Hotels need deliveries to reach guests' rooms at night, when few staff are on duty. We want a self-driving delivery robot: a driving base that carries a closed cabin with two locked compartments. It must also set the cabin down on a stand unaided and fetch another module, so that one cabin is loaded while another is out. We will build the stands to suit the cabin.

It works indoors, on carpet, tile and ramps, among guests and children, and rides in lifts. A drink spilled in the cabin must not reach the electrics. Anyone must be able to stop it by hand. With a flat battery, staff must still be able to push it and get the goods out. It charges at our existing dock, which has two contacts, one above the other.

We build service robots, with our own moulding and sheet-metal shops. Our moulds open in one straight line, without slides, and assembly is by hand.

| Need | Target or limit |
|---|---|
| Volume | 2,000 a year |
| Circle swept when turning on the spot | at most 650 mm |
| Height, in any position | at most 1,250 mm |
| Mass with cabin, empty | 36 kg |
| Each compartment | at least 20 L, 10 kg |
| Parcel that goes straight in | 250 x 250 x 160 mm |
| Heaviest module picked up, on level floor | 80 kg |
| Speed on open floor | at least 1.2 m/s |
| Ramp, fully loaded, also held without power | 12° |
| Door sill; lift gap | 10 mm; 30 mm |
| Run time at a mean draw of 54 W | 12 h |
| Push of a closing door at its free edge | at most 15 N |
| Dock contacts above the floor | 103 and 127 mm |

The designer's answer:

**1. What the corridor and the ramp ask**

The worst driving case is the ramp with both compartments full. I expect 41 kg empty, so 61 kg in all. The slope pulls with 61 x 9.81 x sin 12° = 124 N. On 165 mm wheels that is 124 x 0.0825 / 2 = 5.1 N m a wheel. The worst lifting case is 80 kg, or 785 N.

**2. A round base with the wheels on its middle line**

The robot must turn inside a lift car. A steered four-wheeler needs room to manoeuvre. Two driven wheels on the middle line turn a round body on the spot, so the base is a drum of 535 mm. Hub motors rated at 6 N m (15 peak) cover the ramp and need no gearbox. They reach 1.4 m/s. A spring-applied brake of 6 N m in each has the torque to hold the ramp without power.

**3. Grip that grows with the load**

- Sprung drive wheels between fixed castors keep the same tyre load whatever is aboard. At about 148 N, right for the empty robot, the full ramp would need a friction of 124 / 148 = 0.84.
- I choose a rocker on each side instead, with the drive wheel on its tail and a front castor on its nose. The pivot is 90 mm ahead of the axle and 62 mm behind the trailing castor's contact. The tyre therefore takes 62 / 152 = 41% of whatever rests on the pivot.
- The pivot lies 115 mm above the floor, where the driving force acts, so driving forward presses the tyre down.
- The rocker swings 6° each way. That gives 152 x sin 6° = 16 mm between tyre and castor, more than the sill. Rubber buffers end the swing.

The rockers are forged 6061-T6, on 10 mm stainless pins in polymer bushes.

**4. Setting the cabin down**

A scissor lift lies flat when lowered. Folded to 15° it would need 785 / tan 15° = 2,900 N of push. Two Tr16x4 screws, joined by a toothed belt, push straight up and leave the middle free for the cabin's connector.

- Force: at 30% efficiency, 785 N needs 785 x 0.004 / (2π x 0.3) = 1.7 N m. The gear motor gives 2.7 N m. A thread this inefficient doesn't run back, so there is no brake.
- Guidance: four 12 mm rods in ball bushes, on a grid of 130 x 180 mm.
- Stroke: the locating pins stand 28 mm over the deck and the cabin sits on 4 mm pads, so 24 mm frees it. The stroke of 45 mm leaves 21 mm for getting on and off the stand.
- Finding the cabin: a 4 mm pin tip enters a 24 mm socket mouth, so it may be 10 mm off. Solenoid bolts in the pins' necks stop the cabin from tipping off.
- On the stand the cabin hangs by a flat shoe on each side, keyed to its frame.
- Ribbon switches at the closing edges send the lift up again if a finger lies there.

**5. Seeing out of a closed drum**

A lidar on a mast would stand in the cabin's way. It looks out of a slot 338 to 372 mm above the floor instead. All three posts that carry the lid stand behind its 270° view. A second range sensor looks out of the rear window. A depth camera under the brow looks down at 45°. Cliff sensors guard the edges, and these only serve at crawling speed, so the robot keeps to 0.3 m/s over sills.

**6. Doors for a narrow corridor**

One leaf per compartment would swing out about 350 mm from its hinge. Two leaves swing out 185 mm, or about 205 mm at the flared hem. They also let a divider split the lower compartment between two guests. Each of the four leaves has a worm gear motor, which holds it without power, and a bolt. The motor's crank is a clutch that slips at 1.5 N m, so the free edge pushes with 1.5 / 0.185 = 8 N.

**7. Twelve hours, carried low**

54 W for 12 h is 648 Wh. A pack of 25.2 V and 26 Ah would hold 655 Wh, but only 524 Wh once it has aged to 80%, which lasts 9.7 h. So the pack has 33 Ah: 832 Wh new and 665 Wh aged. Its 70 cells, of size 18650 and 3.35 Ah, lie in two banks of 7 x 5. They take 130 x 131 x 93 mm of the case's 175 x 150 x 100 mm, and leave one end for the protection board and the socket. The pack stands in the floor between the wheels, which keeps the weight low. A door at the back fails: between the hatch opening's sill at 145 mm and the belt guard at 209 mm there are 64 mm, and the pack is 100 mm high. So the pack leaves downward through a screwed door, and plugs itself in as it goes home.

**8. Stop, spill and flat battery**

- The stop key at the back cuts the base's drives. A run line through the cabin's connector cuts the doors too. The computers stay on.
- A spill drains through the cabin's base into a gutter in the sealed lid, then by a hose to the floor. Whether a splash can pass the liner's slits for the door arms and wet the motors behind is still to be tested; if it can, the slits need shields.
- A reserve battery frees the wheel brakes for pushing, for about half an hour (0.3 Ah at 0.6 A). Pull rings behind the rear panel draw the door bolts and latches.

**Making 2,000 a year**

- Covers: injection-moulded ABS, 2.5 or 3 mm thick; the top is PC-ABS. The drum is split into front, rear and collar so that each mould opens straight. Holes across the pull are drilled.
- Liner: moulded PP, drafted 0.6° towards its mouth.
- Lenses: moulded PC.
- Plates and brackets: laser-cut, mostly in 5052-H32, but the floor plate in 6061-T6: 4 mm for the floor plate, upper plate and deck, 2 or 3 mm for bent pieces. Door arms and some small brackets are steel. Clinch nuts serve where the sheet is too thin for a thread.
- Uprights: one 6063-T6 extrusion, sawn and drilled alike for all four places.
- Pins and bearing housings: turned.
- Bought: hub motors, castors, gear motors, lead screws, ball bushes, batteries, computer, sensors, screen, solenoids and switches.

**Assembly and leads**

1. Fit clevises, buffers, rockers and rear castors to the floor plate, then posts, battery straps and charging contacts.
2. Build the lift and electronics on the upper plate and set it on the posts.
3. Close the drum with its covers, lid, skirt and deck. Run the lift once, then tighten its bushes and nuts through the deck.
4. Fit the hatch and switch lid, then the battery from below.
5. Square the cabin frame in a jig. Add liner, doors with their drives, bulkhead, brow and top.
6. Slide each shell up over its shoe, plug in its leads through the open back, and close the rear panel. Then set the cabin on the base's pins.

Wheel leads leave the hollow axles with slack. Two loops follow the deck's stroke.

**Check against the brief**

| Target | Verdict |
|---|---|
| 2,000 a year | Met by choice of process; tooling not costed |
| Circle of 650 mm | Met: about 572 mm over the rear panel's lower corners |
| Height 1,250 mm | Met: 1,050 mm, and 1,095 mm with the lift up |
| Mass 36 kg | Missed: frame, covers and batteries 16.4, rockers 4.6, wheels 2.9, castors 0.8, lift 2.3 and cabin 14.1 make 41 kg. Nothing cheap sheds 5 kg, and the changes below add some: what can the buyer accept? |
| 20 L, 10 kg | Volume met, about 23 L each; load to be tested |
| Parcel | Met, in the lower compartment with its divider taken out: the tightest mouth, the upper one, is 184 mm high and about 280 mm wide between the open arms |
| 80 kg module | Lift force met; frame to be tested. I estimate 130 MPa in the floor plate at the front posts. 5052-H32 yields at about 160, which leaves little for a jolt, so this plate is 6061-T6, which yields at about 240 |
| 1.2 m/s | Met by the motors: 1.4 m/s |
| 12° ramp | Torque and brakes met; grip missed. Going down needs a friction of about 0.7, about all that rubber finds on a dry floor: longer rocker noses must load the tyres more, and how long has to be worked out with the wider drum. The rockers must also swing farther: with the tyres at the ramp's foot they lie at 12°, and the chassis, raised 90 x tan 12° = 19 mm over 274 mm, at 4°. That asks for 8°, but the buffers stop them at 6° and take load off the tyres. The brakes' 145 N leaves only 21 N to stop 61 kg, which takes nearly 3 m from 1.4 m/s. Much stronger ones could throw it forward, so it goes down at 0.3 m/s, which takes 0.13 m if the tyres grip. They don't yet: where 124 N needs 0.7, 145 N needs at least 0.7 x 145 / 124 = 0.82, so until the noses are longer a full robot may slide on. The brakes must still grow in step with the mass that the wider drum adds |
| Sill and gap | To be tested; from rest, the sill needs about 0.66 |
| 12 h | Met on paper: 832 / 54 = 15.4 h new, and 665 / 54 = 12.3 h at 80% capacity. To be tested, as the aged pack has under 3% left for losses |
| Door push 15 N | Met: 8 N |
| Dock contacts | Met: 103 and 127 mm |

**Too easily tipped among children**

- The castors can't stand farther out in a round drum of 535 mm. A forward push of about 50 N at the top may overturn the empty robot. The drum must grow towards the allowed 650 mm to spread them; how far, and with how much ballast, has to be worked out.
- Going down the full ramp, the rear castors carry little, so the controller brakes gently there and keeps it straight. The stop key drops the brakes even there, so the new stance must also withstand that stop.

The model that follows still lacks this, and the table's changes to rockers and brakes. All of them hold up its release.

Trade-offs that I accept:

- It takes sills forwards only.
- To change the battery, staff park the cabin and lay the base on its side.
- Opening the cabin without power means taking out four screws.
- The compartments are wiped, not washed.

design.py (build123d, millimetres) builds the pieces and their assembly, and ends with product, the parts list, where each made piece names the folder of its shop programs. Its other words: bodies: what moves as one, the first standing still; joins: how the copies of a body hold; joints: a tree, each at 0 in the pose drawn; stops: copies that meet at the end of a range; loops: pins that close a linkage; couples: gears, screws, belts and cables; rolls: how it runs on the floor; cables: drawn only; order: each copy with the way it comes from, and how far; show: about six seconds of the product at work; along: threaded on before the wire is fixed; carries: the load of its use; yearly: how many are made in a year; spec: the ratings, loads, sizes and flows of such a product; aside: pushed off its place meanwhile; drives: what moves each axis; tools: tool points with their payload. Part 1 of 5:

FILE: design.py
"""Hotel delivery robot: a round self-driving chassis that carries and lifts a four-door cabin.

The front looks to -x. Covers that are cut from the skin share the skin's origin, on the floor between the wheels.
"""
import math
from functools import cache

from build123d import *


X, Y, Z = Vector(1, 0, 0), Vector(0, 1, 0), Vector(0, 0, 1)
SIDES = (-1, 1)  # left, right
FAR = 400  # beyond the skin
WALL, THIN_WALL = 3, 2.5
RIB_DRAFT = 0.55  # on lugs and in pilot holes
SEAM = 0.3  # half the gap between two covers
CLEAR = {3: 3.4, 3.5: 3.9, 4: 4.5, 5: 5.5, 6: 6.6}  # ISO 273 clearance holes
PILOT = {2.9: 2.3, 3.5: 2.8, 4.2: 3.3}  # for thread-forming screws
CLINCH, CLINCH_BODY = {3: 4.2, 4: 5.4, 6: 8.7}, {3: (6.3, 1.5), 4: (7.9, 2), 6: (11, 4)}  # self-clinching nuts: hole; diameter and height

# Drum
DRUM_R, DRUM_Z, CREASE_Z, CREASE_BLEND, NECK_R, NECK_Z = 267.5, 64, 280, 80, 251, 393
STRIP_Z, STRIP_H, STRIP_T, STRIP_SUNK, STRIP_ANGLE = 73, 17, 3, 1, 179
RIBBON_W, RIBBON_T, RIBBON_Z, RIBBON_ANGLE = 10, 0.5, STRIP_Z + STRIP_H / 2, 170  # the switch under the front strip
SKIRT_Z, SKIRT_R, SKIRT_BORE_R, SKIRT_LEAN = 30, 254, 232, 1.5  # in two halves, for the length of flow
SLOT_Z, SLOT_TOP, SLOT_END, SLOT_DRAFT, SLOT_BEVEL = 338, 372, 58, 0.6, 6
WEDGE_X, WEDGE_ANGLE = -170, 48  # the slot's back wall
HATCH = [(-160, 140), (160, 140), (160, CREASE_Z), (150, 326), (-150, 326), (-160, CREASE_Z)]
FLAP_HALF, FLAP_Z, FLAP_R = 52, 340, 258.5
NAIL_SLOT = (40, 4)
WINDOW_W, WINDOW_H, WINDOW_Z = 144, 30, 192
PORT_D, PORT_Z = 20, 159
CONTACT_W, CONTACT_H, CONTACT_L, CONTACT_Z = 32, 10, 12, (103, 127)
KEY_Z, KEY_TOP, KEY_HALF, KEY_TOP_HALF, KEY_X, KEY_R, KEY_TOP_R = 394, 472, 50, 31, 229, 262, 255
KEY_LIP, KEY_INSET, SCALLOP_W, SCALLOP_H = 5, 5, 26, 11
LUG_R, LUG_T, LUG_GAP, LUG_ANGLES = 243, 3, 0.2, (-48, -8, 8, 48)

# Cabin skin. Plans: front, rear, half width, front and rear corner radius.
WAIST_Z, WAIST = 701, (-181, 200, 201, 50, 70)
CROWN_Z, CROWN = 1020, (-188, 214, 219, 55, 75)
HEM_Z, HEM_R, BEAD_R, BEAD_OFF, BEAD_H = 395, 250, 232, 18.6, 9
FLARE = [(385, 1.09, 1.02), (440, 0.62, 0.9), (500, 0.3, 0.72), (570, 0.11, 0.48), (635, 0.03, 0.24), (WAIST_Z, 0, 0)]  # height, roundness of front and of sides
BAND_H, BAND_DEPTH, BAND_SPLIT, BAND_PROUD, LENS_WALL = 24, 6, 155, 1, 2
BUCKLE, BUCKLE_EYE, BUCKLE_RISE, BUCKLE_RIM = (92, 54, 28), (78, 34, 14), 9, 7  # width, height, height at the ends
RIM_FRONT_Z, RIM_KINK_X, RIM_H = 965, 75, 7
TOP_Z, TOP_HALF, TOP_REAR, RIDGE_X, NOSE_X, SCREEN_TILT = 1047, 124, 160, 72, -104, 12
SCREEN_W, SCREEN_H, SCREEN_FROM_RIDGE = 224, 126, 93
TOP_KEY_D, TOP_KEY_X = 60, 124
GLASS, TOP_PAD, TOP_PAD_AT, TOP_RELIEF = (160, 238), (45, 48), (-17, -171), 0.5
GRILLE_X, GRILLE_Y, GRILLE_PITCH = 128, 152, 8
DOOR_TOP = [(56, 917), (78, 934), (172, 918)]
DOOR_GAP = 2
BROW_HALF, BROW_WINDOW, BROW_WINDOW_UP = 168, (96, 20), 15
VISOR_HALF, VISOR_X, VISOR_Z, VISOR_OUT, VISOR_NOSE, VISOR_TOP, CAMERA_TILT = 68, -186, 920, 20, 5, 964, 45
PANEL_HALF, PANEL_Z, PANEL_X, PANEL_TOP_X, PANEL_ROOT, PANEL_BORDER = 158, 488, 241, 216, 180, 20
PANEL_BAND, PANEL_BAND_TILT, FIELD_BEVEL, FIELD_DEPTH = 22, 9, 8, 4
POD_X, POD_Z, POD_R, POD_TOP_HALF, POD_TOP = -6, 895, 70, 77, 98
POD_CAP_R, POD_CHEEK, POD_LIP, POD_OUT, POD_NOTCH, POD_SHOULDER, POD_SLOPE = 56, 14, 36, 44, 11, 36, 35
POD_LENS, POD_LENS_V = (84, 19), 60

# Running gear
WHEEL_D, WHEEL_W, TRACK, AXLE_D, AXLE_FLATS = 165, 45, 370, 16, 14
BRAKE_D, BRAKE_W = 90, 14
THICK, SHEET = 3, 2  # the two gauges of bent pieces
PLATE_R, PLATE_T, FLOOR_Z, UPPER_Z = 258, 4, 70, 246
FLOOR_TOP, UPPER_TOP = FLOOR_Z + PLATE_T, UPPER_Z + PLATE_T
ARM_Y, ARM_W, ARM_H, ARM_NOSE, ARM_TAIL, ARM_REACH, ARM_SWING, ARM_EYE = 140, 30, 20, 80, 118, 90, 6, 11
ARM_POCKET, ARM_STOCK, FORGE_DRAFT = (35, 38, 11, 11), 1, 3  # pocket: from the pivot, length, width, depth
PIVOT_Z, PIVOT_D, PIVOT_BORE = 115, 10, 12  # above the axle, so that driving presses the tyre down
ARM_Z = WHEEL_D / 2 + AXLE_FLATS / 2 + ARM_H / 2
ARM_LOW, ARM_HIGH = ARM_Z - ARM_H / 2 - PIVOT_Z, ARM_Z + ARM_H / 2 - PIVOT_Z
CLEVIS_IN, CLEVIS_L, CLEVIS_H, CLEVIS_SCREWS = ARM_W + 2.8, 40, PIVOT_Z + ARM_EYE - FLOOR_TOP, 22
CAP_L, CAP_H, CAP_GROOVE, CAP_SQUEEZE, CAP_SCREWS = 44, 25, AXLE_D + 0.1, 0.3, (29, 16)
BUFFER_D, BUFFER_H, BUFFER_REACH = 15, 10, 43.5
CASTOR_D, CASTOR_H, CASTOR_TRAIL, CASTOR_PLATE, CASTOR_HOLES = 75, 100, 20, 60, 46
FRONT_CASTOR, REAR_CASTOR = (-172, 60), (164, 96)
FRONT_WELL_D, REAR_WELL_D, WELL_LEAD = 110, 86, 7  # a front castor swings forward as it rises
CARRIER_T, CARRIER_SEAT, CARRIER_SCREWS = 6, 48, (26, 16)
BRIDGE_W, BRIDGE_H, BRIDGE_SCREWS = 94, CASTOR_H + THICK - FLOOR_TOP, (36, 118)
POST_D, POST_GRID, LID_POST_D, LID_POSTS = 16, (200, 172), 10, [(-125, -14), (140, -160), (140, 160)]
BUSH_PRESS = 0.06  # oversize of the polymer bushes in their H7 bores

# Lift
STROKE, LEAD, SCREW_Y, BELT_L, PULLEY_TEETH, BELT_PITCH = 45, 4, 100, 600, 20, 5
PULLEY_R = PULLEY_TEETH * BELT_PITCH / 2 / math.pi - 0.57
MOTOR_X = math.sqrt(((BELT_L - PULLEY_TEETH * BELT_PITCH) / 2 - SCREW_Y) ** 2 - SCREW_Y**2)
MOTOR_D, MOTOR_PCD, PULLEY_Z, PULLEY_HUB = 42, 35, 242, 8
MOTOR_PLATE_R, TENSION_SCREWS = 22, [(-10, -28), (-10, 28)]
MOTOR_SLIDE, GUARD_R, GUARD_Z, GUARD_WALL, GUARD_BOLTS = (-5, 1.5), 26, 209, 2, [(-35, 0), (107, -52), (107, 52)]
GUARD_TOP, GUARD_EAR = UPPER_Z - 1, 3  # its rim clears the tips of the screws from above
BEARING_D, BEARING_W, HOUSING_D, HOUSING_FLANGE, HOUSING_H, HOUSING_FOOT, HOUSING_LIP, HOUSING_PCD = 30, 14.3, 37, 56, 18, 6, 25, 46
NUT_Z, NUT_PCD, BEAM_W, BEAM_L, BEAM_SCREWS = 316, 35, 90, 250, (122, 100)
ROD_D, ROD_CHAMFER, ROD_GRID, BUSH_L, BUSH_SCREWS = 12, 0.8, (130, 180), 57, 32
DECK_Z, DECK_L, DECK_W, DECK_R, PAD_H, PAD_GRID = 394, 230, 300, 24, 4, (186, 250)
DECK_TOP, ROD_L = DECK_Z + PLATE_T, DECK_Z - UPPER_Z + STROKE
PIN_D, PIN_Y, LATCH_X, LATCH_L, LATCH_AXIS, LATCH_TRAVEL, LATCH_SCREWS, COUPLER_SCREWS = 16, 125, 31, 30, 8, 6, 15, 40
SOCKET, SOCKET_BORE, SOCKET_MOUTH, SOCKET_SCREWS = (30, 52, 16), PIN_D + 0.5, 24, 40

# Chassis fittings
BATTERY, BATTERY_R, BATTERY_PLAY, BATTERY_GRIP = (175, 150, 100), 4, 1, (20, 80, 22)
BATTERY_DOOR, BATTERY_DOOR_R, BATTERY_DOOR_SCREWS, BATTERY_DOOR_PILOT = (226, 160), 20, (206, 90), 8.4
STRAP_X, STRAP_W, STRAP_SPAN, STRAP_FOOT_W, STRAP_TAB, STRAP_SCREW_Y = 64, 36, BATTERY[1] + 2 * SHEET + 1, 24, 3, 90
RESERVE, RESERVE_AT, RESERVE_SCREWS = (66, 35, 33), (78, -130), 76
FOAM, FOAM_Y, FOAM_T, FOAM_FITTED = (30, 40), 50, 6, 4
STRAP_H = BATTERY[2] - PLATE_T + FOAM_FITTED + SHEET
STRAP_TOP = FLOOR_TOP + STRAP_H
MATE_BODY, MATE_H, MATE_FLANGE, MATE_SCREWS = (14, 32), 18, 6, 50  # the battery's blind-mate plug
MATE_NOSE, MATE_DEPTH, MATE_LEAD_IN, MATE_PIN, MATE_PINS = (12, 30), 9, 1.5, (3.5, 7), 16
CLIFF_AT, CLIFF_SCREWS, CLIFF_H = [(-152, -166), (-224, 0), (-152, 166)], 22, 9
COMPUTER_X, COMPUTER_SCREWS = -194, (100, 70)
DRIVER_AT, DRIVER_SCREWS = (-10, 187), (140, 60)
POWER_AT, POWER_BOARD, CABIN_BOARD, BOARD_T, BOARD_EDGE, STANDOFF = (0, -185), (200, 100), (170, 130), 1.6, 5, 10
FUSE_AT, FUSE_PEG = (74.4, 6), 2.4
FAN_AT, FAN_SCREWS = (-145, 82), 50
GLOW_Z, GLOW_T = 58, 1.5
LIDAR_X, LIDAR_D, LIDAR_RISE, LIDAR_FEET, LIDAR_SCREWS = -208, 62, 34, 108, 40
LIMIT_X, LIMIT_Z, LIMIT_FACE, SENSOR_L = -60, (321, 362), -BEAM_W / 2 - 0.5, 25
ANGLE_LEG, ANGLE_HOLE = 24, 15
DRUM_STAY, MAGNET_D, MAGNET_H = (-198, 150), 10, 3
COVER_BOLT_R, COVER_BOLT_ANGLES = 228, (50, 25)  # rear drum, hatch
STOP_X, STOP_Z, STOP_TRAVEL, STOP_SCREWS, FLAP_MAGNET = 214, 430, 4, [(13, -20), (13, 20)], (-18, 366)
SWITCH_AT, RELEASE_AT = (14, 376), (14, 357)
STOP_W, STOP_GUSSET = 60, (70, 10, 132)  # reach, lower and upper end
KEY_SEAT, KEY_BORE, KEY_BORE_L, KEY_PIN_D, KEY_PIN_L = (KEY_X + 1, 0, STOP_Z), 12, 16, 3, 16
KEY_PIN_X = KEY_SEAT[0] + KEY_BORE_L / 2
HOOD_X, HOOD_END, KERB_H, HEM_SWITCH_R, HEM_WIRE, PLUG_D = 158, 229, 5, 246.5, (218, -72), 10
LID_GAP, LID_RIM, LID_SEAL_H, DAM_Y = 1.4, (2.4, 7), 6, 56  # rim: thickness, height
GUTTER_X, GUTTER, GUTTER_DEPTH, DRAIN_AT, HOSE_D, HOSE_BORE, SPOUT_L, HOSE_END_Z = -175, (26, 270), 7, (-132, 16), 10, 8, 12, 63
KEY_RIBBON_W, DECK_TAIL = 15, (28, -60)
BLOCK_X, BLOCK_L, BLOCK_W, BLOCK_H, BLOCK_SCREWS = 245, 20, 40, 96, 24
PORT_X = BLOCK_X + BLOCK_L / 2
SLEEVE_D, SLEEVE_L, WASHER_T = 7, BLOCK_L + 1, 1
TERMINAL_X = PORT_X - SLEEVE_L
COLLAR_HOLE, COLLAR_SCREWS = 4, [(-150, -140), (-150, 140), (-30, -215), (-30, 215)]
SENSOR_X, SENSOR_SCREWS = 240, 168

# Crimp ring terminal M4
RING_TERMINAL_HOLE = 4.3  # hole in the ring
RING_TERMINAL_B = 8.5  # ring's outer diameter
RING_TERMINAL_T = 0.8  # ring thickness
RING_TERMINAL_F = 7.8  # from the stud's axis to the sleeve
RING_TERMINAL_H = 10.5  # sleeve length
RING_TERMINAL_BARREL = 4.0  # barrel's outer diameter; its bore is BARREL - 2 T
RING_TERMINAL_BARRELL = 4.8  # barrel length
RING_TERMINAL_SLEEVE = 4.9  # sleeve diameter before crimping

# Cabin frame
BASE_Z, BASE_R = DECK_TOP + PAD_H, 236
BASE_TOP = BASE_Z + THICK
UPRIGHT, UPRIGHT_X, UPRIGHT_IN, ROOF_Z = 16, (POD_X, 120), 164.5, 1000
UPRIGHT_OUT, UPRIGHT_L = UPRIGHT_IN + UPRIGHT, ROOF_Z - 4 - BASE_TOP
ROOF_SCREW_Z, TOP_BOSSES = 982, [(0, -152), (0, 152), (172, -90), (172, 90)]
HANGER_T, HANGER_W, HANGER_L, HANGER_Z, HANGER_FLOOR, HANGER_BORE, HANGER_KEY = 15, 24, 61, 896, 28, 10, (UPRIGHT + 0.1, 3)
SHOE_ENDS, SHOE_IN = (-43, 51), 46.3  # from the upright
SPEAKER_Y, SPEAKER_SCREWS, DUCT = 146, 33, (48, 50)
SHELL_LUGS, SHELL_SCREWS, SHELL_SLIDE = [(-60, 216), (60, 216)], [(148, 630), (148, 915)], 4
TONGUE_X, TONGUE_Y, TONGUE_H = (-128, -48), 212.5, 3
POD_SCREWS = [(-32, 22), (32, 30)]
BAY, BAY_X, BAY_Z, BAY_TOP, BAY_DRAFT = 310, -168, 454, 948, 0.6
BAY_HALF, BAY_BACK = BAY / 2 + 1.5, BAY_X + BAY
RUNNER_Y, RUNNER_Z, RUNNER_H, VENT_D, VENT_Z = 150, 696, 14, 10, 716
GROOVE_W, GROOVE_DEPTH = 11.2, 6  # the divider's groove, at the mouth
APRON_X, APRON_Y, BROW_SCREW_Y, BROW_SCREW_Z, CAMERA_DEPTH, CAMERA_SCREWS = BAY_X + 14, 112, 110, 957, 12, 104
BEARER_Y, BEARER_W, BEARER_L, BEARER_H, BEARER_SCREWS = 58, 38, 50, 48, 60
BULKHEAD_X, BULKHEAD_Z, BULKHEAD_TOP, BULKHEAD_SCREW_Z = 152, 492, 942, (515, 925)
BULKHEAD_BACK = BULKHEAD_X + SHEET
LINER_SCREWS = [(y, z) for y in (-110, 110) for z in (620, 900)]
PACK_Z, PACK_SCREWS, CABIN_BOARD_Z, CARGO_CAMERA_Z, EYE_SCREWS = 555, (166, 50), 730, 918, 28
PANEL_SCREW_X, PANEL_SCREW_Z, PANEL_DRAFT = 212, (506, 800), 0.6
CABIN_SWITCH_AT, CABIN_SWITCH_D = (222, 136), 15

# Door drive, about its hinge
HINGE_X, HINGE_Y, HINGE_Z, DOOR_SWING, SEAM_R = -152, 183.5, (570, 820), 100, 38
DRIVE_H, DRIVE_SCREWS, SHAFT_D, SHAFT_FLATS, SHAFT_FLAT_L = 90, 60, 8, 6.5, 2.8
LINK_L, CRANK_R, CRANK_ANGLE, CRANK_T, CRANK_W = 62, 16, -40, 8, 12
NECK_IN, NECK_OUT, NECK_ANGLE, TAB_X, TAB_Y, TAB_W, TAB_SCREWS, TAB_HOLE_Z = 41, 51, -22, -16, -65, 44, 30, 18
CRANK_HEEL, CRANK_TOE, SPACER_L, SHAFT_TAP, END_FLOAT = 12, CRANK_R + 5, 6.5, 10, 0.6
SLIT_W, SLIT_END, CLUTCH_X, CLUTCH_T = 1, 11.5, -7.5, 1.25
LOCK_X, LOCK_EYE_R, LOCK_HOLE, LOCK_LEAD_IN, DOOR_STOP_R, SENSOR_LAG = 38, 6.5, 6, 1, 3.5, 8
LINK_Z = DRIVE_H / 2 + 1 + SPACER_L + THICK
DOOR_ARM_Z = (-DRIVE_H / 2 - 1 - END_FLOAT - THICK, LINK_Z - THICK)
SHAFT_Z = DOOR_ARM_Z[0] + THICK - SHAFT_FLAT_L
SHAFT_L = DOOR_ARM_Z[1] + SHAFT_FLAT_L - SHAFT_Z
WORM_SCREWS = [(x, y) for x in (-8, 25) for y in (-9, 9)]

# Cable ways, and the sockets on the two boards
WIRE_X, WIRE_Y, WIRE_HOLE_D, WAYS = 38, 124, 25, [(-155, -92), (158, -78), (158, 78)]
HARNESS_D, HARNESS_Y, HARNESS_Z, RAIL_WIRE_Y, NOTCH_X, NOTCH_Z = 16, 160, (665, 725, 770), 120, -152, 708
HARNESS_HOLES = [(side * HARNESS_Y, z) for side in SIDES for z in HARNESS_Z]
PULL_D, PULL_Z = 6, (580, 840, 545)  # hand releases: lower lock, upper lock, latch
PULLS = [(side * HARNESS_Y, z) for side in SIDES for z in PULL_Z]
CLIP_AT, CLIP_REACH, CLIP_AXIS = (60, -22), 10, 3.6
LIGHT_SOCKETS, LIGHT_SOCKET = [(-110, -190), (110, -190)], (11, 7)
POWER_SOCKETS = {
    "battery": (69, 26), "drives": (50, 26), "dock": (20, 26), "charger": (32, 26), "stop": (76, 41), "release": (-42, 44), "hem": (51, 41), "lift": (13, -36), "coupler": (17, 38), "bus": (-16, 36),
    "cliff 1": (-88, 32), "cliff 2": (-88, 21), "cliff 3": (-88, 10), "bumper": (-88, -1), "deck": (-88, -14), "notch": (62, 41), "reserve": (-60, 44),
    "computer": (-50, 22), "lidar": (-68, 34), "fan": (-68, 23), "limit 1": (-67, 12), "limit 2": (-67, 1), "floor 1": (-68, -10), "floor 2": (-68, -21),
}
SIDE_SOCKETS = {"upper motor": (66, 38), "upper sensor": (68, 27), "pod": (70, 15), "side": (70, 4), "front": (70, -7), "lower sensor": (68, -20), "lower motor": (66, -32), "latch": (60, -45)}
SIDE_SOCKETS |= {"upper lock": (57, 9), "lower lock": (57, -5)}
CABIN_SOCKETS = {"battery": (-36, -56), "coupler": (-36, -44), "screen": (-22, 52), "switch": (46, -56)}
CABIN_SOCKETS |= {f"{hand} {name}": (side * u, v) for hand, side in zip(("left", "right"), SIDES) for name, (u, v) in SIDE_SOCKETS.items()}


# ---------------------------------------------------------------- features


def tan(degrees):
    return math.tan(math.radians(degrees))


def polar(r, degrees):
    return r * math.cos(math.radians(degrees)), r * math.sin(math.radians(degrees))


def grid(dx, dy, centre=(0, 0)):
    """The corners of a rectangle; its two ends if one size is 0."""
    return [(centre[0] + x, centre[1] + y) for x in sorted({-dx / 2, dx / 2}) for y in sorted({-dy / 2, dy / 2})]


def bolt_circle(d, count, start, centre=(0, 0)):
    return [(centre[0] + x, centre[1] + y) for x, y in (polar(d / 2, start + k * 360 / count) for k in range(count))]


def at(x, y, z, up=Z, along=None):
    """A place whose z points along up."""
    return Location(Plane((x, y, z), along or (Y if abs(up.X) > 0.9 else X), up))


def block(x0=-FAR, x1=FAR, y0=-FAR, y1=FAR, z0=-FAR, z1=1200):
    return Solid.make_box(x1 - x0, y1 - y0, z1 - z0, Plane((x0, y0, z0)))


def rod(d, start, way, length, draft=0):
    """A cylinder, or a cone that widens by draft."""
    plane = Plane(start, z_dir=way)
    return Solid.make_cone(d / 2, d / 2 + length * tan(draft), length, plane) if draft else Solid.make_cylinder(d / 2, length, plane)


def outline(points, radius=0, grow=0):
    with BuildSketch() as sketch:
        turn = sum(a[0] * b[1] - a[1] * b[0] for a, b in zip(points, [*points[1:], points[0]]))
        Polygon(*(points if turn > 0 else points[::-1]), align=None)
        if grow:
            offset(amount=grow, kind=Kind.INTERSECTION)
        if radius:
            fillet(sketch.vertices(), radius + grow)
    return sketch.face()


def panel(width, height, radius=0, centre=(0, 0), grow=0):
    a, b, c, d = grid(width, height, centre)
    return outline([a, c, d, b], radius, grow)


def prism(face, start, end, plane=Plane.XY):
    return Solid.extrude(plane.offset(start) * face, plane.z_dir * (end - start))


def ruled(*sections, plane=Plane.XY):
    """A solid with straight sides through (face, height) sections."""
    return Solid.make_loft([(plane.offset(h) * face).outer_wire() for face, h in sections], ruled=True)


def turned(*profile):
    """A solid of revolution about z from (radius, z) corners."""
    with BuildPart() as part:
        revolve(Plane.XZ * outline(list(profile)), Axis.Z)
    return part.solid()


def under(plane):
    return plane.location * block(-2 * FAR, 2 * FAR, -2 * FAR, 2 * FAR, -2 * FAR, 0)


def cut(*solids):
    add(list(solids), mode=Mode.SUBTRACT)


def keep(solid):
    add(solid, mode=Mode.INTERSECT)


def holes(d, points, plane=Plane.XY, start=-FAR, end=1200):
    cut(*(rod(d, plane.from_local_coords((u, v, start)), plane.z_dir, end - start) for u, v in points))


def flange(edge, out, up, width, height, t):
    """A right-angle bend of inside radius t with its leg. edge: where the bend starts, on the outer face; height: over that face."""
    plane = Plane(edge, out, out.cross(up))
    with BuildPart() as part:
        with BuildSketch(plane):
            with Locations((0, 2 * t)):
                Circle(2 * t)
                Circle(t, mode=Mode.SUBTRACT)
            Rectangle(2 * t, 2 * t, align=Align.MIN, mode=Mode.INTERSECT)
            with Locations((t, 2 * t)):
                Rectangle(t, height - 2 * t, align=Align.MIN)
        extrude(amount=width / 2, both=True)
    return part.solid()


def boss(screw, seat, way, length):
    return rod(2.1 * screw, seat, way, length, 0.6)


def pilot(screw, seat, way, depth):
    return rod(PILOT[screw] + 0.1, seat, way, depth, -RIB_DRAFT)


def tab(length, draft):
    return ruled(*((panel(16 + x * tan(4), LUG_T + 2 * x * tan(draft), 0, (0, LUG_T / 2)), x) for x in (-8, length)), plane=Plane.YZ)


def lug(place, length, draft=0):
    """A forked tab round an M4 screw. It reaches along x to its wall, and its fork opens the way the core leaves."""
    with BuildPart() as part:
        add(tab(length, draft))
        with BuildSketch():
            Polygon((-8, -2.6), (0, -CLEAR[4] / 2), (0, CLEAR[4] / 2), (-8, 2.6), align=None)
            Circle(CLEAR[4] / 2)
        extrude(amount=2 * LUG_T, both=True, mode=Mode.SUBTRACT)
    return place * part.solid()


def other_hand(piece, plane=Plane.XZ):
    with BuildPart() as part:
        add(piece)
        mirror(about=plane, mode=Mode.REPLACE)
    return part.part


# ---------------------------------------------------------------- chassis covers

SLOT_FLOOR = Plane((-PLATE_R, 0, SLOT_Z), Y, (-tan(SLOT_DRAFT), 0, 1))
SLOT_ROOF = Plane((-PLATE_R, 0, SLOT_TOP), Y, (tan(SLOT_DRAFT), 0, 1))
COLLAR_SEATS = [Vector(x, y, SLOT_TOP - (x + PLATE_R) * tan(SLOT_DRAFT)) for x, y in COLLAR_SCREWS]
STAY_Z, DRUM_LUG_Z = UPPER_TOP + ANGLE_HOLE, UPPER_TOP + 0.5
LUGS = [polar(LUG_R, a) for a in LUG_ANGLES]
DRUM_BOLTS, HATCH_BOLTS = ([polar(COVER_BOLT_R, side * a) for side in SIDES] for a in COVER_BOLT_ANGLES)
SLOT_R = DRUM_R - (DRUM_R - NECK_R) * (SLOT_Z - SLOT_BEVEL - CREASE_Z) / (NECK_Z - CREASE_Z)


@cache
def drum(inset=0):
    body = turned((0, DRUM_Z), (DRUM_R - inset, DRUM_Z), (DRUM_R - inset, CREASE_Z), (NECK_R - inset, NECK_Z), (0, NECK_Z)).rotate(Axis.Z, 90)
    return body.fillet(CREASE_BLEND - inset, [body.edges().filter_by(GeomType.CIRCLE).sort_by(Axis.Z)[1]])


def groove(depth, width):
    r, low, high = DRUM_R - depth, RIBBON_Z - width / 2 - 0.2, RIBBON_Z + width / 2 + 0.2
    return turned((r, low), (r + 3, low - 1), (r + 3, high + 1), (r, high)).rotate(Axis.Z, 90)


def strip_seat():
    return groove(STRIP_SUNK, STRIP_H)


def ribbon_seat():
    return groove(STRIP_SUNK + RIBBON_T, RIBBON_W)


def slot_bevel(inset=0):
    """What the bevel takes off the lidar slot's lower lip."""
    r, z = SLOT_R - inset * math.sqrt(2), SLOT_Z - SLOT_BEVEL
    return turned((r + 9, z - 9), (r + 9, z + 15), (r - 15, z + 15)).rotate(Axis.Z, 90)


def slot_end(side):
    """The slot runs out in the rear drum in a scoop."""
    section = lambda end, low: outline([(-40, low), (end, low + 2), (end, SLOT_TOP - 3), (-40, SLOT_TOP - 1)], 10)
    low = SLOT_Z - SLOT_BEVEL - 1
    return ruled((section(SLOT_END - 9, low + 16), -side * (SLOT_R - 16)), (section(SLOT_END + 24, low - 2), -side * (SLOT_R + 2)), plane=Plane.XZ)


def wedge(back=0):
    """What lies behind the lidar's view"""
    tip = WEDGE_X + back / math.sin(math.radians(WEDGE_ANGLE))
    return prism(outline([(tip, 0), (tip + FAR, -FAR * tan(WEDGE_ANGLE)), (tip + FAR, FAR * tan(WEDGE_ANGLE))]), CREASE_Z, FAR)


def slot_sheet(low, high):
    """A level wall of the lidar slot; it runs on inside the rear drum."""
    with BuildPart() as part:
        add([drum() & block(x1=-SEAM), drum(WALL + 0.4) & block(x0=-SEAM, x1=SLOT_END + 40)])
        keep(under(high))
        cut(under(low), wedge(WALL))
    return part.part


def drum_lugs(way, z, points=LUGS, length=50):
    return [lug(at(way * x, y, z, Z, X * way), length, RIB_DRAFT) & drum(WALL / 2) for x, y in points]


def hatch_shape(grow):
    return prism(outline(HATCH, 12, grow), 150, FAR, Plane.YZ)


def flap_shape(grow):
    return prism(panel(2 * FLAP_HALF, 120, 8, (0, FLAP_Z + 60), grow), 150, FAR, Plane.YZ)


def window_shape(grow):
    return prism(panel(WINDOW_W, WINDOW_H, 5, (0, WINDOW_Z), grow), 150, FAR, Plane.YZ)


def rebates():
    """The beds of the hatch and the switch lid."""
    return [shape(SEAM) - drum(WALL + 0.2) for shape in (hatch_shape, flap_shape)]


def port_cup():
    return rod(PORT_D - 1.5, (PORT_X, 0, PORT_Z), X, 16, 4)


def nail_slot(z, grow=0):
    """A nail pulls a cover out of its bed by this slot"""
    return prism(panel(*NAIL_SLOT, 1.5, (0, z), grow), 150, FAR, Plane.YZ)


def magnet_boss(x, y, z):
    add(rod(MAGNET_D + 4, (x, y, z), X, 60, 0.6) & drum(WALL / 2))
    cut(rod(MAGNET_D + 0.2, (x, y, z), X, MAGNET_H), rod(MAGNET_D - 1.5, (x, y, z), X, 60, -0.5) & drum(WALL))


def make_front_drum():
    with BuildPart() as part:
        add(drum() - (drum(WALL) - slot_bevel(WALL)))
        keep(block(x1=-SEAM) & under(SLOT_FLOOR.offset(-WALL)))
        add(slot_sheet(SLOT_FLOOR.offset(-WALL), SLOT_FLOOR))
        r = LIDAR_D / 2 + 2
        cut(prism(outline([(LIDAR_X - r, -r), (0, -r - 6), (0, r + 6), (LIDAR_X - r, r)], r - 2), SLOT_Z - 6, SLOT_TOP), strip_seat(), slot_bevel())
        cut(ribbon_seat())
        holes(8, [(0, RIBBON_Z)], Plane.YZ)
        add(drum_lugs(-1, FLOOR_Z - LUG_GAP - LUG_T))
        for side in SIDES:
            seat = (DRUM_STAY[0], side * DRUM_STAY[1], STAY_Z)
            add(boss(4.2, seat, -X, 40) & drum(WALL / 2))
            cut(pilot(4.2, seat, -X, 18))
    return part.part


def make_rear_drum():
    with BuildPart() as part:
        add(drum() - drum(WALL))
        keep(block(x0=SEAM))
        for shape in (hatch_shape, flap_shape):
            add((shape(WALL) & drum(1)) - drum(WALL + 2.2) - block(z0=NECK_Z - WALL - 1))
            cut(shape(-5))
        cut(*rebates(), strip_seat())
        cut(*(slot_end(side) for side in SIDES), nail_slot(HATCH[3][1] - 4, 2))
        cut(*(prism(panel(CONTACT_W + 1, CONTACT_H + 1, 1, (0, z)), 200, FAR, Plane.YZ) for z in CONTACT_Z))
        add(drum_lugs(1, FLOOR_Z - LUG_GAP - LUG_T) + drum_lugs(1, DRUM_LUG_Z, DRUM_BOLTS, 65))
    return part.part


def collar_moulding():
    with BuildPart() as part:
        add(drum() - drum(WALL))
        cut(block(x0=-SEAM), under(SLOT_ROOF.offset(WALL)))
        add(slot_sheet(SLOT_ROOF, SLOT_ROOF.offset(WALL)))
        add(slot_sheet(SLOT_FLOOR.offset(0.4), SLOT_ROOF) & wedge())
    return part.part


def make_collar():
    with BuildPart() as part:
        add(collar_moulding())
        cut(*(rod(COLLAR_HOLE, seat - SLOT_ROOF.z_dir, SLOT_ROOF.z_dir, 5) for seat in COLLAR_SEATS))
    return part.part


def hatch_moulding():
    with BuildPart() as part:
        add(drum() - drum(WALL))
        keep(hatch_shape(-SEAM))
        add(rod(PORT_D + 2.5, (PORT_X + 1, 0, PORT_Z), X, 14, 4) & drum(1))
        cut(window_shape(0), port_cup(), nail_slot(HATCH[3][1], 2))
        add([(Pos(x, y, DRUM_LUG_Z) * tab(65, RIB_DRAFT)) & drum(WALL / 2) for x, y in HATCH_BOLTS])
        for side in SIDES:
            seat = (SENSOR_X, side * SENSOR_SCREWS / 2, WINDOW_Z)
            add(boss(2.9, seat, X, 30) & drum(WALL / 2))
            cut(pilot(2.9, seat, X, 10))
    return part.part


def make_hatch():
    """A fixed guard: its two tabs are screwed to the upper plate, through plugged holes in the lid"""
    with BuildPart() as part:
        add(hatch_moulding())
        holes(CLEAR[4], HATCH_BOLTS)
    return part.part


def finger_dip():
    return prism(panel(2 * FLAP_HALF - 20, NECK_Z - FLAP_Z - 16, 5, (0, (NECK_Z + FLAP_Z) / 2 + 1)), 150, FAR, Plane.YZ) - drum(0.8)


def flap_frame():
    """The ledge under the stop key, with a cheek at each end."""
    edge = lambda grow: panel(2 * FLAP_HALF - 1, 2 * (NECK_Z - FLAP_Z), 4, (0, FLAP_Z), grow)
    outside, inside = (ruled((edge(root), 236), (edge(tip), 262), plane=Plane.YZ) for root, tip in ((-0.2, -0.6), (-3, -2.6)))
    return ((outside - inside) & rod(2 * FLAP_R, (0, 0, FLAP_Z + 8), Z, 60).rotate(Axis.Z, 90)) - drum(1)


def make_switch_lid():
    with BuildPart() as part:
        add(drum() - drum(WALL))
        keep(flap_shape(-SEAM))
        cut(finger_dip())
        cut(nail_slot(FLAP_Z + 13))
        add(flap_frame())
        magnet_boss(STOP_X, *FLAP_MAGNET)
    return part.part


def make_rear_window():
    with BuildPart() as part:
        add((window_shape(3) & drum(WALL + 0.1)) - drum(WALL + 1.8))
        add((window_shape(-0.15) & drum()) - drum(WALL + 1))
        cut(window_shape(-2) & drum(2))
    return part.part


def band(r, t, height, sweep):
    with BuildPart() as part:
        with BuildSketch(Plane.XZ):
            with Locations((r, 0)):
                Rectangle(t, height, align=Align.MIN)
        revolve(axis=Axis.Z, revolution_arc=sweep)
    return part.part


def make_bumper_strip():
    return band(DRUM_R - STRIP_SUNK + 0.1, STRIP_T, STRIP_H, STRIP_ANGLE)


SKIRT_SCREWS = [(way * x, y) for way in SIDES for x, y in LUGS]
FRONT_WELLS, REAR_WELLS = grid(0, 2 * FRONT_CASTOR[1], (FRONT_CASTOR[0] - WELL_LEAD, 0)), grid(0, 2 * REAR_CASTOR[1], (REAR_CASTOR[0], 0))
SKIRT_H = FLOOR_Z - 1.5 * LUG_GAP - LUG_T - SKIRT_Z


def skirt_body(inset=0):
    return turned((0, 0), (SKIRT_R - inset, 0), (SKIRT_R - inset - SKIRT_LEAN, SKIRT_H - inset), (0, SKIRT_H - inset))


def make_skirt():
    """Half of the tinted ring through which the floor light shines."""
    with BuildPart() as part:
        add(skirt_body())
        cut(skirt_body(THIN_WALL))
        keep(block(x1=-SEAM))
        holes(2 * SKIRT_BORE_R, [(0, 0)])
        holes(FRONT_WELL_D + 8, FRONT_WELLS)  # the castors swing here
        holes(REAR_WELL_D + 22, [(-x, y) for x, y in REAR_WELLS])
        holes(CLEAR[4], SKIRT_SCREWS)
    return part.part


def key_face(grow, drop=0):
    """The stop key seen from behind; drop carries its flanks on downward."""
    foot = KEY_HALF + drop * (KEY_HALF - KEY_TOP_HALF) / (KEY_TOP - KEY_Z)
    with BuildSketch() as sketch:
        add(outline([(-foot, KEY_Z - drop), (foot, KEY_Z - drop), (KEY_TOP_HALF, KEY_TOP), (-KEY_TOP_HALF, KEY_TOP)], 0, grow))
        fillet(sketch.vertices().group_by(Axis.Y)[-1], 18 + grow)
        fillet(sketch.vertices().group_by(Axis.Y)[0], max(4 + grow, 0.5))
    return sketch.face()


COWL_END = Plane((HOOD_END, 0, NECK_Z), Y, (1, 0, tan(3)))


def key_dome(inset=0):
    lean, height = KEY_R - KEY_TOP_R, KEY_TOP - KEY_Z
    return turned((0, KEY_Z - height), (KEY_R + lean - inset, KEY_Z - height), (KEY_TOP_R - lean - inset, KEY_TOP + height), (0, KEY_TOP + height)).rotate(Axis.Z, 180)


def key_body(inset=0):
    body = (ruled((key_face(-inset), KEY_X), (key_face(-inset - 0.8), KEY_R + 2), plane=Plane.YZ) & key_dome(inset)).solid()
    return body.fillet(3 - inset, body.faces().sort_by(Axis.X)[-1].edges())


def key_skirt(tip, root):
    return ruled((key_face(-KEY_INSET - tip), KEY_X), (key_face(-KEY_INSET - root), KEY_R), plane=Plane.YZ)


def key_moulding():
    """Fingers pull it out by its lip. Its skirt lands on the cowl, which takes a blow."""
    with BuildPart() as part:
        add(key_body() - key_dome(KEY_LIP))
        cut(key_body(THIN_WALL))
        add(((key_skirt(0.4, 0) - key_skirt(2, 2.4)) & key_dome(1)) - under(COWL_END.offset(STOP_TRAVEL + 0.2)))
        add(rod(17, KEY_SEAT, X, 34, 1) & key_dome(1))
        cut(rod(KEY_BORE - 1, KEY_SEAT, X, 34, -0.6) & key_dome(THIN_WALL))
    return part.part


def make_stop_key():
    with BuildPart() as part:
        add(key_moulding())
        cut(at(*KEY_SEAT, X) * turned((0, 0), (KEY_BORE / 2, 0), (KEY_BORE / 2, KEY_BORE_L), (0, KEY_BORE_L + 0.3 * KEY_BORE)))
        holes(KEY_PIN_D, [(KEY_PIN_X, 0)])
        cut(*(rod(CLEAR[4], (KEY_PIN_X, 0, STOP_Z + side * KEY_PIN_L), Z * side, KEY_TOP - KEY_Z) for side in SIDES))  # for the punch
    return part.part


def hood(inset=0):
    """The lid's cowl over the stop button"""
    length, centre = FAR - HOOD_X, ((FAR + HOOD_X) / 2, 0)
    foot, top = panel(length, 2 * KEY_HALF - 8, 6, centre, -inset), panel(length - 4, 2 * KEY_TOP_HALF - 8, 6, centre, -inset)
    return ruled((foot, NECK_Z - WALL), (top, KEY_TOP - KEY_INSET - inset))


def cowl():
    return hood() & under(COWL_END)


def gutter(grow=0):
    """It lies under the liner's mouth, with a branch to the spout"""
    (x, y), (width, length) = DRAIN_AT, GUTTER
    front, rear = GUTTER_X - width / 2, GUTTER_X + width / 2
    edge = [(front, -length / 2), (rear, -length / 2), (rear, y - 9), (x + 9, y - 9), (x + 9, y + 9), (rear, y + 9), (rear, length / 2), (front, length / 2)]
    section = lambda wider: Face(outline(edge, 4, -0.5).outer_wire().offset_2d(grow + wider))
    return ruled((section(-0.4), NECK_Z - GUTTER_DEPTH - grow), (section(0.4), NECK_Z))


SPOUT_END = (*DRAIN_AT, NECK_Z - GUTTER_DEPTH - WALL - SPOUT_L)


def spout_bore():
    return rod(HOSE_BORE - 2.6, SPOUT_END, Z, SPOUT_L + WALL, 0.6)


def behind_dams():
    return block(x0=0, y0=-DAM_Y, y1=DAM_Y)


def dam(side):
    """It keeps a spill out of the cowl's open end"""
    start, end = Vector(HOOD_END - 14, side * (KEY_HALF - 7)), Vector(HOOD_END + 9, side * (DAM_Y - 1))
    length = (end - start).length
    return ruled(*((panel(length, 2, 0, (length / 2, 0), grow), z) for grow, z in ((0, NECK_Z), (-0.2, NECK_Z + KERB_H))), plane=Plane(start, end - start, Z))


def lid_moulding():
    low = NECK_Z - WALL
    with BuildPart() as part:
        add(drum(WALL + LID_GAP) & block(z0=NECK_Z - LID_RIM[1]))
        cut(drum(WALL + LID_GAP + LID_RIM[0]) & block(z1=low), behind_dams() & block(z1=low))
        for r, front in ((170, GUTTER_X + GUTTER[0]), (238, -FAR)):  # ring ribs
            rib = turned((r - 0.9, low), (r - 0.7, low - 9), (r + 0.7, low - 9), (r + 0.9, low))
            add((rib & block(x0=front)) - block(x0=0, y0=-KEY_HALF, y1=KEY_HALF))
        add([cowl(), gutter(WALL), rod(HOSE_BORE - 0.3, SPOUT_END, Z, SPOUT_L, 0.6), *(dam(side) for side in SIDES)])
        kerb = lambda root, top: ruled((panel(DECK_L, DECK_W, DECK_R, grow=root), NECK_Z), (panel(DECK_L, DECK_W, DECK_R, grow=top), NECK_Z + KERB_H))
        add(kerb(4, 3.8) - kerb(2, 2.2))  # keeps a spill out of the lift
        cut(hood(WALL), prism(panel(ROD_GRID[0] + 22, BEAM_L + 10, 12), 0, FAR), gutter(), spout_bore())
        holes(PLUG_D, [*DRUM_BOLTS, *HATCH_BOLTS, HEM_WIRE])  # for the driver, and for the hem switch's lead with its plug
        for seat in COLLAR_SEATS:
            add(boss(3.5, seat, Z, low - seat.Z) - under(SLOT_ROOF.offset(WALL)))
            cut(pilot(3.5, seat, Z, low - seat.Z))
    return part.part


def make_chassis_lid():
    """Under the cabin. It is sealed in the drum, and drains by a hose"""
    with BuildPart() as part:
        add(lid_moulding())
        holes(CLEAR[4], LID_POSTS)
    return part.part


# ---------------------------------------------------------------- cabin covers

RIM_SLOPE = (CROWN_Z - RIM_FRONT_Z) / (RIM_KINK_X - CROWN[0])
BAND_LOW, BAND_HIGH, BAND_X = WAIST_Z - BAND_H / 2, WAIST_Z + BAND_H / 2, WAIST[0] + BAND_DEPTH


def sizes_at(z):
    return [a + (b - a) * (z - WAIST_Z) / (CROWN_Z - WAIST_Z) for a, b in zip(WAIST, CROWN)]


def plan(sizes, inset=0):
    front, rear, half, front_r, rear_r = sizes
    with BuildSketch() as sketch:
        with Locations(((front + rear) / 2, 0)):
            Rectangle(rear - front - 2 * inset, 2 * (half - inset))
        fillet(sketch.vertices().group_by(Axis.X)[0], front_r - inset)
        fillet(sketch.vertices().group_by(Axis.X)[-1], rear_r - inset)
    return sketch.face()


@cache
def chest(inset=0):
    """The skin above the waist."""
    return ruled((plan(WAIST, inset), WAIST_Z), (plan(sizes_at(TOP_Z), inset), TOP_Z))


@cache
def hips(inset=0, count=60):
    """The skin below the waist, which flares from the waist's plan to the round hem."""
    wire = plan(WAIST).outer_wire()
    start = wire.param_at_point((WAIST[1], 0, 0))
    square = sorted((wire @ ((start + k / count) % 1) for k in range(count)), key=lambda p: (math.atan2(p.Y, p.X) + 0.01) % math.tau)
    sections = []
    for z, front, sides in FLARE:
        moves = [p.normalized() * HEM_R - p for p in square]
        ring = [Vector(p.X + m.X * (front if p.X < 0 else sides), p.Y + m.Y * sides, z) for p, m in zip(square, moves)]
        ring = [p + Z.cross(ring[(k + 1) % count] - ring[k - 1]).normalized() * inset for k, p in enumerate(ring)]
        sections.append(Wire([Edge.make_spline(ring, periodic=True, parameters=list(range(count + 1)))]))
    return Solid.make_loft(sections)


@cache
def skin(inset=0):
    """The whole cabin, with the groove of the waist light."""
    low, high = BAND_LOW - inset, BAND_HIGH + inset
    lip, floor = plan(WAIST, inset + 1), plan(WAIST, inset + BAND_DEPTH)
    with BuildPart() as part:
        add([hips(inset) & block(z1=low), ruled((lip, low), (floor, low + 0.5), (floor, high - 0.5), (lip, high)), chest(inset) & block(z0=high)])
    return part.solid()


def rim_z(x):
    return CROWN_Z - RIM_SLOPE * max(RIM_KINK_X - x, 0)


def over_rim(lift=0):
    return prism(outline([*((x, rim_z(x) + lift) for x in (-FAR, RIM_KINK_X, FAR)), (FAR, 1200), (-FAR, 1200)]), -FAR, FAR, Plane.XZ)


def doorway(grow):
    """What lies between the two door seams, which are arcs about the hinges."""
    return block(x1=HINGE_X, y0=-HINGE_Y, y1=HINGE_Y, z0=0, z1=DOOR_TOP[1][1] + 1) - [rod(2 * (SEAM_R - grow), (HINGE_X, side * HINGE_Y, -1), Z, 1300) for side in SIDES]


def under_brow(lift):
    edge = [(-y, z + lift) for y, z in DOOR_TOP[::-1]] + [(y, z + lift) for y, z in DOOR_TOP]
    return prism(outline([*edge, (edge[-1][0], 0), (edge[0][0], 0)]), -FAR, 0, Plane.YZ)


def barrel(sizes, grow=0, z=WAIST_Z):
    half, high, end = (v / 2 + grow for v in sizes)
    with BuildSketch() as sketch:
        with BuildLine():
            for s in SIDES:
                ThreePointArc((-half, z + s * end), (0, z + s * high), (half, z + s * end))
                Line((s * half, z - end), (s * half, z + end))
        make_face()
    return sketch.face()


SHELL_BOLTS, SHELL_LUG_X = [(side * y, z) for side in SIDES for y, z in SHELL_SCREWS], BULKHEAD_BACK + 1.5 * LUG_GAP
DRIVE_BOLT_Z = [z + side * DRIVE_SCREWS / 2 for z in HINGE_Z for side in SIDES]
SHELL_WIRE_X, SHELL_WIRE_D = 40, 8  # the waist light's lead
SIDE_LEAN = (CROWN[2] - WAIST[2]) / (CROWN_Z - WAIST_Z)
POD_PLACES = [at(POD_X, side * sizes_at(POD_Z)[2], POD_Z, Vector(0, side, -SIDE_LEAN).normalized(), X * -side) for side in SIDES]
POD_WIRE = (0, 32)
VISOR_FACE = Plane((VISOR_X, 0, VISOR_Z), Y, (-1, 0, -tan(CAMERA_TILT)))
BROW_PLACE = VISOR_FACE.location * Pos(0, -BROW_WINDOW_UP, 0)

CAMERA_PLACE = BROW_PLACE * Pos(0, 0, -CAMERA_DEPTH)
CAMERA_SEATS = [(CAMERA_PLACE * Pos(side * CAMERA_SCREWS / 2, 0, 0)).position for side in SIDES]
CAMERA_PILOT, PANE_T = 8.2, 1.5


def shoe_slot():
    """The shoe passes it while the shell hangs under its place; the stem then enters the notch."""
    (front, rear), half, stem = SHOE_ENDS, HANGER_T / 2 + 1.25, HANGER_W / 2 + 11
    edge = lambda side, end: [(side * stem, -half), (side * stem, SHELL_SLIDE - half), *((end + side, SHELL_SLIDE + up * half) for up in SIDES)]
    return Pos(0, HANGER_V, 0) * outline(edge(1, rear) + edge(-1, front)[::-1], 1.5)


def shell_tongue(y=TONGUE_Y):
    """It tucks up behind the top's rim"""
    return prism(outline([(x, rim_z(x) + rise) for rise, way in ((-6, 1), (TONGUE_H, -1)) for x in TONGUE_X[::way]]), y, FAR, Plane.XZ)


def shell_lug(y, z):
    """It reaches behind the bulkhead, with a rib along each edge."""
    rib = lambda side, reach, t: panel(reach, t, 0, (SHELL_LUG_X + 1 + reach / 2, z + side * 6.5))
    ribs = [ruled((rib(side, 3, 1.3), y - 4), (rib(side, 56, 2.7), y + 70), plane=Plane.XZ) for side in SIDES]
    return lug(at(SHELL_LUG_X, -y, z, X, -Y), 70, RIB_DRAFT).fuse(*ribs) & (hips, chest)[z > WAIST_Z](WALL / 2)


def hem_bead():
    """A low step along the side of the hem, which runs out in the skin at both ends."""
    top = HEM_Z + BEAD_H
    return Pos(0, -BEAD_OFF, 0) * turned((0, HEM_Z - 5), (BEAD_R, HEM_Z - 5), (BEAD_R, top), (BEAD_R - 8, top + 6), (0, top + 6))


@cache
def shell_moulding():
    with BuildPart() as part:
        add((skin() + hem_bead()) & block(y1=-SEAM, z0=HEM_Z))
        cut(over_rim(-SEAM))
        cut(skin(WALL))
        cut(doorway(DOOR_GAP / 2))
        cut(block(x1=0, y0=-BROW_HALF - 2 * SEAM, z0=DOOR_TOP[-1][1] + DOOR_GAP))
        cut(block(x1=0, y0=-BAY_HALF - THIN_WALL - 1.5, z0=BAND_LOW - 6, z1=BAND_HIGH + 6))
        cut(block(x0=0, y0=-PANEL_HALF - 0.4, z0=PANEL_Z - 0.4), prism(key_face(2, 30), 150, FAR, Plane.YZ))
        cut(prism(panel(SCALLOP_W, 2 * SCALLOP_H, 8, (0, KEY_TOP)), 150, FAR, Plane.YZ))  # room for a finger behind the stop key
        add([shell_lug(y, z) for y, z in SHELL_SCREWS])
        add(shell_tongue() & crown(WALL + SEAM))
        add([lug(at(x, -y, BASE_Z - LUG_T, Z, -Y), 40) & hips(WALL / 2) for x, y in SHELL_LUGS])
        on_pod = lambda u, v: (POD_X + u, (POD_PLACES[0] * Pos(u, v, -WALL / 2)).position.Z)
        holes(4, [on_pod(*p) for p in POD_SCREWS], Plane.XZ)
        holes(SHELL_WIRE_D, [on_pod(*POD_WIRE)], Plane.XZ)
        cut(prism(panel(SHOE_ENDS[1] - SHOE_ENDS[0] + 4, HANGER_T + SHELL_SLIDE + 4, 3, (POD_X + sum(SHOE_ENDS) / 2, HANGER_Z + SHELL_SLIDE / 2)), 0, FAR, Plane.XZ))
    return part.part


@cache
def make_left_shell():
    with BuildPart() as part:
        add(shell_moulding())
        holes(SHELL_WIRE_D, [(SHELL_WIRE_X, WAIST_Z)], Plane.XZ)
    return part.part


def make_right_shell():
    return other_hand(make_left_shell())


def hung_z(side, level):
    """A leaf's weight takes up its end float, which lies on top in the left drives."""
    return HINGE_Z[level] - END_FLOAT * (side < 0)


def door_seats(side, level):
    """Where the two arms' tabs bear; the left drives are the right ones turned over."""
    return [Vector(HINGE_X + TAB_X, side * (HINGE_Y + y), hung_z(side, level) + side * (arm + z)) for arm in DOOR_ARM_Z for y, z in grid(TAB_SCREWS, 0, (TAB_Y, TAB_HOLE_Z))]


def door(side, level):
    body = (hips, chest)[level]
    low, high = ((HEM_Z, BAND_LOW - 1.3), (BAND_HIGH + 1.3, CROWN_Z))[level]
    y0, y1 = sorted((side * DOOR_GAP / 2, side * FAR))
    with BuildPart() as part:
        add(doorway(-DOOR_GAP / 2) & block(y0=y0, y1=y1, z0=low, z1=high))
        keep(under_brow(0))
        cut(prism(barrel(BUCKLE, DOOR_GAP), -FAR, 0, Plane.YZ))
        keep(body())
        cut(body(WALL))
        for seat in door_seats(side, level):
            add(boss(3.5, seat, -X, 50) & body(WALL / 2))
            cut(pilot(3.5, seat, -X, seat.X - min(p.X for p, _ in body(WALL).shell().find_intersection_points(Axis(seat, -X))) - 0.2))
    return part.part


def make_lower_left_door():
    return door(-1, 0)


def make_lower_right_door():
    return door(1, 0)


def make_upper_left_door():
    return door(-1, 1)


def make_upper_right_door():
    return door(1, 1)


def visor(inset=0):
    """The hood on the brow, from under which the depth camera watches the floor."""
    nose, chin = VISOR_X - VISOR_OUT, VISOR_Z + VISOR_OUT / tan(CAMERA_TILT)
    half = [(DOOR_TOP[0][0] - 1, VISOR_Z - 2), (VISOR_HALF, chin - 8), (VISOR_HALF, VISOR_TOP + 9)]
    front = lambda grow: outline([*half, *((-y, z) for y, z in half[::-1])], 0, grow - inset)
    with BuildPart() as part:
        add(ruled((front(0), VISOR_X + 6), (front(-2), nose + inset), plane=Plane.YZ))
        for plane in (VISOR_FACE, facet((nose, 0, chin + VISOR_NOSE), (nose, 1, chin + VISOR_NOSE), (VISOR_X, 0, VISOR_TOP))):
            split(bisect_by=plane.offset(-inset), keep=Keep.BOTTOM)
    return part.solid()


def brow_recess():
    return Solid.extrude(BROW_PLACE * Pos(0, PANE_T / 2, -PANE_T) * panel(BROW_WINDOW[0], BROW_WINDOW[1] + PANE_T, 4, grow=0.2), X * -5)


def brow_moulding():
    with BuildPart() as part:
        add(block(x1=HINGE_X, y0=-BROW_HALF, y1=BROW_HALF, z0=DOOR_TOP[-1][1]))
        cut(under_brow(DOOR_GAP), over_rim(-SEAM))
        keep(chest() + visor())
        cut(chest(WALL), visor(WALL))
        cut(brow_recess(), Solid.extrude(Pos(4, 0, 0) * BROW_PLACE * Pos(0, 0, -2.2) * panel(*BROW_WINDOW, 4, grow=-2.5), X * -8))
        for side, ear in zip(SIDES, CAMERA_SEATS):
            seat = (BAY_X, side * BROW_SCREW_Y, BROW_SCREW_Z)
            add(boss(2.9, seat, -X, 30) & chest(WALL / 2))
            cut(pilot(2.9, seat, -X, 30) & chest(WALL))
            post = ruled(*((panel(width, 60, 0, (ear.Y, ear.Z)), x) for width, x in ((5.4, VISOR_X + 2), (6, VISOR_X - VISOR_OUT))), plane=Plane.YZ)
            add((post & visor(WALL - 0.5)) - under(Plane(CAMERA_PLACE)))
    return part.part


def make_brow():
    with BuildPart() as part:
        add(brow_moulding())
        cut(*(rod(PILOT[2.9], seat, VISOR_FACE.z_dir, CAMERA_PILOT) for seat in CAMERA_SEATS))
    return part.part


def make_brow_window():
    with BuildPart() as part:
        extrude(panel(*BROW_WINDOW, 4), PANE_T)
    return part.part


def make_waist_rail():
    back, half = BAND_X + THIN_WALL, BAND_H / 2 - 0.3
    with BuildPart() as part:
        add(block(BAND_X, back, -BAND_SPLIT, BAND_SPLIT, WAIST_Z - half, WAIST_Z + half))
        extrude(Plane.YZ.offset(BAND_X) * barrel(BUCKLE, BUCKLE_RIM), THIN_WALL, X)  # its rim backs the shut doors
        for side in SIDES:
            rib = panel(2 * RUNNER_Y - 18, 2.2, 0, (0, WAIST_Z + side * (half - 1.1)))
            extrude(Plane.YZ.offset(back) * rib, 14, X, taper=1)
            add(rod(7.5, (BAY_X, side * RUNNER_Y, RUNNER_Z), -X, BAY_X - back + 1, 1))
            seat = (back + 8, side * EYE_SCREWS / 2, WAIST_Z)
            add(boss(2.9, seat, -X, 8.5))
            cut(pilot(2.9, seat, -X, 9))
        holes(3.3, grid(2 * RUNNER_Y, 0, (0, RUNNER_Z)), Plane.YZ)
        holes(13, [(0, WAIST_Z)], Plane.YZ)
        holes(6, grid(2 * RAIL_WIRE_Y, 0, (0, WAIST_Z)), Plane.YZ)
    return part.part


def front_lens(inset=0):
    band = lambda grow: panel(2 * BAND_SPLIT + 20, BAND_H + 2 * grow, 0, (0, WAIST_Z))
    with BuildPart() as part:
        add(ruled((band(-0.7 - inset), BAND_X), (band(-1 - inset), WAIST[0] - BAND_PROUD + inset), plane=Plane.YZ))
        add(ruled((barrel(BUCKLE, -inset), BAND_X), (barrel(BUCKLE, -1 - inset), BAND_X - BUCKLE_RISE + inset), plane=Plane.YZ))
    return part.part


def make_front_diffuser():
    with BuildPart() as part:
        add(front_lens())
        cut(front_lens(LENS_WALL))
        keep(block(y0=SEAM - BAND_SPLIT, y1=BAND_SPLIT - SEAM))
        holes(13, [(0, WAIST_Z)], Plane.YZ)
    return part.part


def make_buckle_window():
    with BuildPart() as part:
        extrude(barrel(BUCKLE_EYE, z=0), PANE_T, Z)
    return part.part


def waist_core(grow):
    return prism(plan(WAIST, BAND_DEPTH - grow), HEM_Z, CROWN_Z)


def side_lens(inset=0):
    root, face, half = plan(WAIST, BAND_DEPTH + 1), plan(WAIST, inset - BAND_PROUD), BAND_H / 2 - 0.6 - inset
    return ruled((root, WAIST_Z - half), (face, WAIST_Z - half + 0.6), (face, WAIST_Z + half - 0.6), (root, WAIST_Z + half))


@cache
def make_side_diffuser():
    """The same piece, turned over, serves the right side."""
    with BuildPart() as part:
        add(side_lens())
        cut(side_lens(LENS_WALL))
        cut(waist_core(0.1))
        cut(block(y0=-BAND_SPLIT - SEAM), block(x0=0, y0=-PANEL_HALF - 1))
    return part.part


SCREEN_PLANE = Plane((RIDGE_X, 0, TOP_Z), (1, 0, tan(SCREEN_TILT)), (-tan(SCREEN_TILT), 0, 1))
SCREEN_PLACE = SCREEN_PLANE.location * Pos(-SCREEN_FROM_RIDGE, 0, 0)


def facet(a, b, c):
    normal = (Vector(b) - Vector(a)).cross(Vector(c) - Vector(a))
    return Plane(a, z_dir=normal if normal.Z > 0 else -normal)


def side_facet(side):
    half = side * sizes_at(CROWN_Z - 20)[2]
    return facet((0, half, rim_z(0) + RIM_H - 0.5), (RIM_KINK_X, half, CROWN_Z + RIM_H - 0.5), (RIDGE_X, side * (TOP_HALF - 1), TOP_Z))


@cache
def crown(inset=0):
    """The faceted top: a level field and the screen's slope, with bevels down to the rim."""
    edge = sizes_at(CROWN_Z - 20)
    front, nose_z = edge[0], TOP_Z - (RIDGE_X - NOSE_X) * tan(SCREEN_TILT)
    field = (NOSE_X, TOP_REAR, TOP_HALF, 20, 20)
    facets = [SCREEN_PLANE, facet((front, 0, rim_z(front) + RIM_H + 4), (front, 1, rim_z(front) + RIM_H + 4), (NOSE_X, 0, nose_z))]
    facets += [side_facet(side) for side in SIDES]
    with BuildPart() as part:
        add(ruled((plan(edge, inset - 1.2), RIM_FRONT_Z - 10), (plan(edge, inset), CROWN_Z + RIM_H - inset), (plan(field, inset / 3), TOP_Z - inset)))
        for plane in facets:
            split(bisect_by=plane.offset(-inset), keep=Keep.BOTTOM)
    return part.solid()


def top_reliefs():
    """The seam round the screen's field, and the sunken pad on the left bevel."""
    glass = lambda grow: prism(panel(*GLASS, 8, (SCREEN_PLACE.position.X + 3, 0), grow), RIM_FRONT_Z, TOP_Z + 1)
    pad = prism(panel(*TOP_PAD, 3, TOP_PAD_AT), RIM_FRONT_Z, TOP_Z)
    return [(glass(0.5) - glass(-0.5)) - under(SCREEN_PLANE.offset(-TOP_RELIEF)), pad - under(side_facet(-1).offset(-TOP_RELIEF))]
